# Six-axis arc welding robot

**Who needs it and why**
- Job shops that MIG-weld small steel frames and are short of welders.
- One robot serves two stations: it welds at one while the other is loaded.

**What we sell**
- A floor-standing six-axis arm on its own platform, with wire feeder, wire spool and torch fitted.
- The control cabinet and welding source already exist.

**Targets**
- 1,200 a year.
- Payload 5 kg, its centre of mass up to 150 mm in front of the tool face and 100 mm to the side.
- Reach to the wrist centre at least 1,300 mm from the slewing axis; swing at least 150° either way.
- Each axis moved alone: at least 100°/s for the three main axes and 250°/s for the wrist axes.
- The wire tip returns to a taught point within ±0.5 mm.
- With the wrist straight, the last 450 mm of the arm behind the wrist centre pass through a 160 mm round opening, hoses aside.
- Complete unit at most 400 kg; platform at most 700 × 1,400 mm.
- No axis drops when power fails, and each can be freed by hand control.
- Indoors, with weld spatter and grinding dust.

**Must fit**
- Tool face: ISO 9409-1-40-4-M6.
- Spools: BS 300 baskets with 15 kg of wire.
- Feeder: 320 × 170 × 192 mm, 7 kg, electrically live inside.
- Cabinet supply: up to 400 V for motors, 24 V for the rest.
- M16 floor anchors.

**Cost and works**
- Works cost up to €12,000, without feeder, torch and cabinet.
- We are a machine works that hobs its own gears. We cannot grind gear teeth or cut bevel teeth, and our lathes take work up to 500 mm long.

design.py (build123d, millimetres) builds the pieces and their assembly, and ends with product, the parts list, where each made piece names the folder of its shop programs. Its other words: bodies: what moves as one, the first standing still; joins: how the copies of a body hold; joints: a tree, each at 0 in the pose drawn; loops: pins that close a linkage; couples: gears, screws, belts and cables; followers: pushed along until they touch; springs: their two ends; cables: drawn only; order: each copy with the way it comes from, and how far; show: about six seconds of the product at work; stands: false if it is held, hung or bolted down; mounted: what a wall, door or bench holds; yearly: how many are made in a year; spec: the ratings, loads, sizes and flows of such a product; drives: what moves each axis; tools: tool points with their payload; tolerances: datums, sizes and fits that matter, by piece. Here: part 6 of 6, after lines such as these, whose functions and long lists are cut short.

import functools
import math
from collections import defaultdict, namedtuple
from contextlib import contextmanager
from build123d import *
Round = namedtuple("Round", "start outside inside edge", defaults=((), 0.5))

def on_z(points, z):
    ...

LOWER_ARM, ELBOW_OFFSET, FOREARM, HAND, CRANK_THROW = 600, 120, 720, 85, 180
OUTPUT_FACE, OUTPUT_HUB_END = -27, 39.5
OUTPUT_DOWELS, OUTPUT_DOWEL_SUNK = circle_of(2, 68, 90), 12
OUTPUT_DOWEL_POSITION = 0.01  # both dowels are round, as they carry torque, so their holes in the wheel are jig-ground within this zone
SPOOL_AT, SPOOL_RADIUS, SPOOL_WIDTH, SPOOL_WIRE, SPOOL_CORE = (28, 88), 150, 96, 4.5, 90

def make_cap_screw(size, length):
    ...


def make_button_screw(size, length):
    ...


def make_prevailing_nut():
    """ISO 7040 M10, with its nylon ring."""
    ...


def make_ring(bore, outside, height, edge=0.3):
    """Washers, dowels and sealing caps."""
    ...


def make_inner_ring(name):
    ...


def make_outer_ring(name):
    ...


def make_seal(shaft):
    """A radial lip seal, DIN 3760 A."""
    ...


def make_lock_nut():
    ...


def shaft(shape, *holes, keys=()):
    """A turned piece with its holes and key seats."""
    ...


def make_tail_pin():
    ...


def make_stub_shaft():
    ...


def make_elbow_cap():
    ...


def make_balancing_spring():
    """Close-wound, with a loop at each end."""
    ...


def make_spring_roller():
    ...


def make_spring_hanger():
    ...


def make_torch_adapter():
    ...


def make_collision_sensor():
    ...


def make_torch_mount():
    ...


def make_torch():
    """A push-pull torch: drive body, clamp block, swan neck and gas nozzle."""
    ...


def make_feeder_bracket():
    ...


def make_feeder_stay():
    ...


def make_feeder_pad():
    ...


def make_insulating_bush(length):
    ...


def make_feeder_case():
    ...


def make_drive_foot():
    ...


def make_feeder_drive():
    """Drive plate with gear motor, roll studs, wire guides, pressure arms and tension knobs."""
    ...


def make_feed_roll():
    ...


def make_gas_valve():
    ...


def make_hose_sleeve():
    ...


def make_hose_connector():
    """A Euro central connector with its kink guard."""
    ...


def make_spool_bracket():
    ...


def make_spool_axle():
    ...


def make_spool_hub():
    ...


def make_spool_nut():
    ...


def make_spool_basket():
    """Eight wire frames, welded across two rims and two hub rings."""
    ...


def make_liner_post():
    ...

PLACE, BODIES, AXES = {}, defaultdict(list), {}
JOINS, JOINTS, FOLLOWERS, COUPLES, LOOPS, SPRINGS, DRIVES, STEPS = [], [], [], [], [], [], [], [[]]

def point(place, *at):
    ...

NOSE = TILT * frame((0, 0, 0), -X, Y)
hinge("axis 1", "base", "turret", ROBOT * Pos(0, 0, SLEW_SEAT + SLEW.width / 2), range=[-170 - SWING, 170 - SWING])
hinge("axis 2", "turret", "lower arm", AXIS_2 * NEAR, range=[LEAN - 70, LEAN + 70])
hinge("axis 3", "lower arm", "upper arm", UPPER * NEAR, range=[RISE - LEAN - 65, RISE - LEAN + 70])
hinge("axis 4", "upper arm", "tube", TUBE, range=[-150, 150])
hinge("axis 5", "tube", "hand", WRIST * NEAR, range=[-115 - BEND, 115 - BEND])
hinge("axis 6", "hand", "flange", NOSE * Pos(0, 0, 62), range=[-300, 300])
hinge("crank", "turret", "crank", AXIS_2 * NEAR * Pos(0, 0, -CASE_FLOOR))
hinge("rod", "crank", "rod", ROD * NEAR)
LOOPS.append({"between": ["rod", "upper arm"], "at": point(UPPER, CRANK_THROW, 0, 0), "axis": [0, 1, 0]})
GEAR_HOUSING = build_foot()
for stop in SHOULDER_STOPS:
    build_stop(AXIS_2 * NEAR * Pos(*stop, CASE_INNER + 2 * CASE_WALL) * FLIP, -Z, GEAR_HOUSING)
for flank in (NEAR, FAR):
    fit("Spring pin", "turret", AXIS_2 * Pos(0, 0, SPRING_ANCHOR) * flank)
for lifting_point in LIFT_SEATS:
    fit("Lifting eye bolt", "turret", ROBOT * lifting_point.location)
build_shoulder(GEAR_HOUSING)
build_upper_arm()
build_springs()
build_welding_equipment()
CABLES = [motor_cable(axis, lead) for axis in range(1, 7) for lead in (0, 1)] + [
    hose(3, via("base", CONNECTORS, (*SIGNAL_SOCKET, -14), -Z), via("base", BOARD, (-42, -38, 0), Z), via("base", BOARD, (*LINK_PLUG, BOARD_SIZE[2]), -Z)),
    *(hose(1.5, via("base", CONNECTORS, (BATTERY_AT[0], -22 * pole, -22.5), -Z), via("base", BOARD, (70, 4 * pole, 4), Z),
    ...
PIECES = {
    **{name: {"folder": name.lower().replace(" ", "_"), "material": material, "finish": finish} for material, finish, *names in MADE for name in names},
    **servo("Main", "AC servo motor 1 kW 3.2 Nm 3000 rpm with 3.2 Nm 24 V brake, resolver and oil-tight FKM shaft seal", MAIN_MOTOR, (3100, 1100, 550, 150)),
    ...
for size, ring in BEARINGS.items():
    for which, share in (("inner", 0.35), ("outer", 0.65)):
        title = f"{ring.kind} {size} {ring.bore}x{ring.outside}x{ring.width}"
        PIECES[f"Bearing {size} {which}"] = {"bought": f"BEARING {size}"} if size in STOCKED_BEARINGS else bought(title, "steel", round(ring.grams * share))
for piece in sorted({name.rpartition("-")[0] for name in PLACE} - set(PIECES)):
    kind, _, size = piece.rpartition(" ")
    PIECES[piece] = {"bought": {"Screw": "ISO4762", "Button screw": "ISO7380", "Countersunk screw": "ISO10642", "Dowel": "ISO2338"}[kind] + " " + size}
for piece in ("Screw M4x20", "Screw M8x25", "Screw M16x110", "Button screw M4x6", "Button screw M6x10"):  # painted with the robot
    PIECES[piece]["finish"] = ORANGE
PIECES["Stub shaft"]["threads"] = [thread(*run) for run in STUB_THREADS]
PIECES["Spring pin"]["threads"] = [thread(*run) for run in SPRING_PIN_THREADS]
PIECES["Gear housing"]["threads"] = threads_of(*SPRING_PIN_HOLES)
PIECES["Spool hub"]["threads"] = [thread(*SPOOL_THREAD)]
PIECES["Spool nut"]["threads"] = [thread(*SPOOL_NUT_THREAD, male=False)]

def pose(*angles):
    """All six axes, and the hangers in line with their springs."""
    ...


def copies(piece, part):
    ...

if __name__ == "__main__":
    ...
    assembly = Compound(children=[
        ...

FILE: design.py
        *copies("Screw M5x20", make_cap_screw(5, 20)),  # Screw M5x20
        *copies("Stub shaft", make_stub_shaft()),  # Stub shaft
        *copies("Lock nut", make_lock_nut()),  # Lock nut
        *copies("Elbow cap", make_elbow_cap()),  # Elbow cap
        *copies("Tail pin", make_tail_pin()),  # Tail pin
        *copies("Elbow stud", shaft(Round(-50, [(12, 0)]))),  # Elbow stud
        *copies("Seal 30", make_seal(30)),  # Seal 30
        *copies("Seal 17", make_seal(17)),  # Seal 17
        *copies("Wide washer M12", make_ring(13, 37, 3, 0)),  # Wide washer M12
        *copies("Screw M12x25", make_cap_screw(12, 25)),  # Screw M12x25
        *copies("Spring hanger", make_spring_hanger()),  # Spring hanger
        *copies("Bearing GE12 inner", make_inner_ring("GE12")),  # Bearing GE12 inner
        *copies("Bearing GE12 outer", make_outer_ring("GE12")),  # Bearing GE12 outer
        *copies("Balancing spring", make_balancing_spring()),  # Balancing spring
        *copies("Dowel 8x30", make_ring(0, 8, 30, 0.6)),  # Dowel 8x30
        *copies("Spring roller", make_spring_roller()),  # Spring roller
        *copies("Washer M10", make_ring(10.5, 20, 2, 0)),  # Washer M10
        *copies("Nut M10", make_prevailing_nut()),  # Nut M10
        *copies("Feeder case", make_feeder_case()),  # Feeder case
        *copies("Drive foot", make_drive_foot()),  # Drive foot
        *copies("Feeder drive", make_feeder_drive()),  # Feeder drive
        *copies("Gas valve", make_gas_valve()),  # Gas valve
        *copies("Feed roll", make_feed_roll()),  # Feed roll
        *copies("Button screw M5x20", make_button_screw(5, 20)),  # Button screw M5x20
        *copies("Hose connector", make_hose_connector()),  # Hose connector
        *copies("Hose sleeve", make_hose_sleeve()),  # Hose sleeve
        *copies("Feeder pad", make_feeder_pad()),  # Feeder pad
        *copies("Insulating bush 8", make_insulating_bush(8)),  # Insulating bush 8
        *copies("Insulating bush 12", make_insulating_bush(12)),  # Insulating bush 12
        *copies("Button screw M6x25", make_button_screw(6, 25)),  # Button screw M6x25
        *copies("Button screw M6x30", make_button_screw(6, 30)),  # Button screw M6x30
        *copies("Feeder bracket", make_feeder_bracket()),  # Feeder bracket
        *copies("Screw M6x16", make_cap_screw(6, 16)),  # Screw M6x16
        *copies("Feeder stay", make_feeder_stay()),  # Feeder stay
        *copies("Screw M8x20", make_cap_screw(8, 20)),  # Screw M8x20
        *copies("Spool bracket", make_spool_bracket()),  # Spool bracket
        *copies("Spool axle", make_spool_axle()),  # Spool axle
        *copies("Liner post", make_liner_post()),  # Liner post
        *copies("Screw M10x20", make_cap_screw(10, 20)),  # Screw M10x20
        *copies("Spool hub", make_spool_hub()),  # Spool hub
        *copies("Wave washer", make_ring(20.3, 27, 0.75, 0)),  # Wave washer
        *copies("Spool basket", make_spool_basket()),  # Spool basket
        *copies("Spool liner", make_ring(2 * SPOOL_CORE, 2 * SPOOL_CORE + 4, SPOOL_WIDTH - 13, 0)),  # Spool liner
        *copies("Welding wire", make_ring(2 * SPOOL_CORE + 4, 2 * SPOOL_CORE + 9, 46)),  # Welding wire
        *copies("Spool nut", make_spool_nut()),  # Spool nut
        *copies("Dowel 6x16", make_ring(0, 6, 16, 0.6)),  # Dowel 6x16
        *copies("Torch adapter", make_torch_adapter()),  # Torch adapter
        *copies("Washer M6", make_ring(6.4, 12, 1.6, 0)),  # Washer M6
        *copies("Collision sensor", make_collision_sensor()),  # Collision sensor
        *copies("Screw M4x45", make_cap_screw(4, 45)),  # Screw M4x45
        *copies("Torch mount", make_torch_mount()),  # Torch mount
        *copies("Screw M6x25", make_cap_screw(6, 25)),  # Screw M6x25
        *copies("Torch", make_torch()),  # Torch
    ])

product = {
    "name": "Six-axis arc welding robot",
    "yearly": 1200,
    "pieces": PIECES,
    "bodies": dict(BODIES),
    # The glue is retaining compound. Besides these joins, the base's underside and the faces of the gear cases, gear lid, wrist covers
    # and motor caps get flange sealant, and all screws and lock nuts get threadlocker
    "joins": JOINS,
    "joints": JOINTS,
    "loops": LOOPS,
    "couples": COUPLES,
    "followers": FOLLOWERS,
    "springs": SPRINGS,
    "drives": sorted(DRIVES, key=lambda drive: drive["joint"]),
    "tools": [{"on": "Tool flange-1", "at": point(NOSE, 0, 0, HAND), "payload_kg": 5}],
    # Supply rails, all from the cabinet, which holds the drives, the contactors and the two-channel stop chain:
    #   motor phases: up to 400 V, 9 A peak on axes 1 to 3 and 2.5 A on axes 4 to 6, through the power connector
    #   brakes: 24 V, 0.6 A for each main motor and 0.3 A for each wrist motor, through the power connector; each button of the
    #     release station frees one brake through a diode, from the cabinet's standing 24 V or from the station's own inlet
    #   measuring board: 24 V, 0.3 A, through the signal connector; without it, the board reads the resolvers on 3.6 V from the battery
    # Each motor has a screened servo cable from the power connector, with pairs for brake and thermistor: 10 mm and 4G0.75 on axes 1 to 3,
    # 8 mm and 4G0.5 on axes 4 to 6. A screened 4.5 mm cable runs from the measuring board to its resolver. Each has a plug of its own kind.
    # The stop chain cuts the phases and drops the brakes.
    # The earth core goes to a stud of its own on the connector plate. The feeder takes 55 V, 4 A from the welding source
    # through the feeder connector; the collision sensor's lead joins the torch's hose package and returns that way.
    "cables": CABLES,
    "tolerances": {"Output wheel": {"features": [{"at": at, "position": OUTPUT_DOWEL_POSITION} for at in on_z(OUTPUT_DOWELS, OUTPUT_FACE + OUTPUT_DOWEL_SUNK / 2)]}},
    "order": STEPS[0],  # the harness is drawn in before the connector plate and the motor caps close
    "show": [
        {"move": pose(-25, 40, 35, 25, -30, 20), "seconds": 1.6},
        {"move": {**pose(25, 40, 35, -25, -30, -20), "spool": 240}, "seconds": 2.4, "steady": True},
        {"move": pose(-150, 30, 30, 0, -45, 60), "seconds": 1.8},
        {"move": pose(0, 0, 0, 0, 0, 0), "seconds": 1.6},
    ],
    "mounted": ["Deck-1"],  # anchored to the floor, inside the fence of its cell, which guards it
    "stands": False,
    "spec": {"grams": 225000 + 90000 + 17000},  # the bare arm, and estimates for the platform and the welding equipment
}
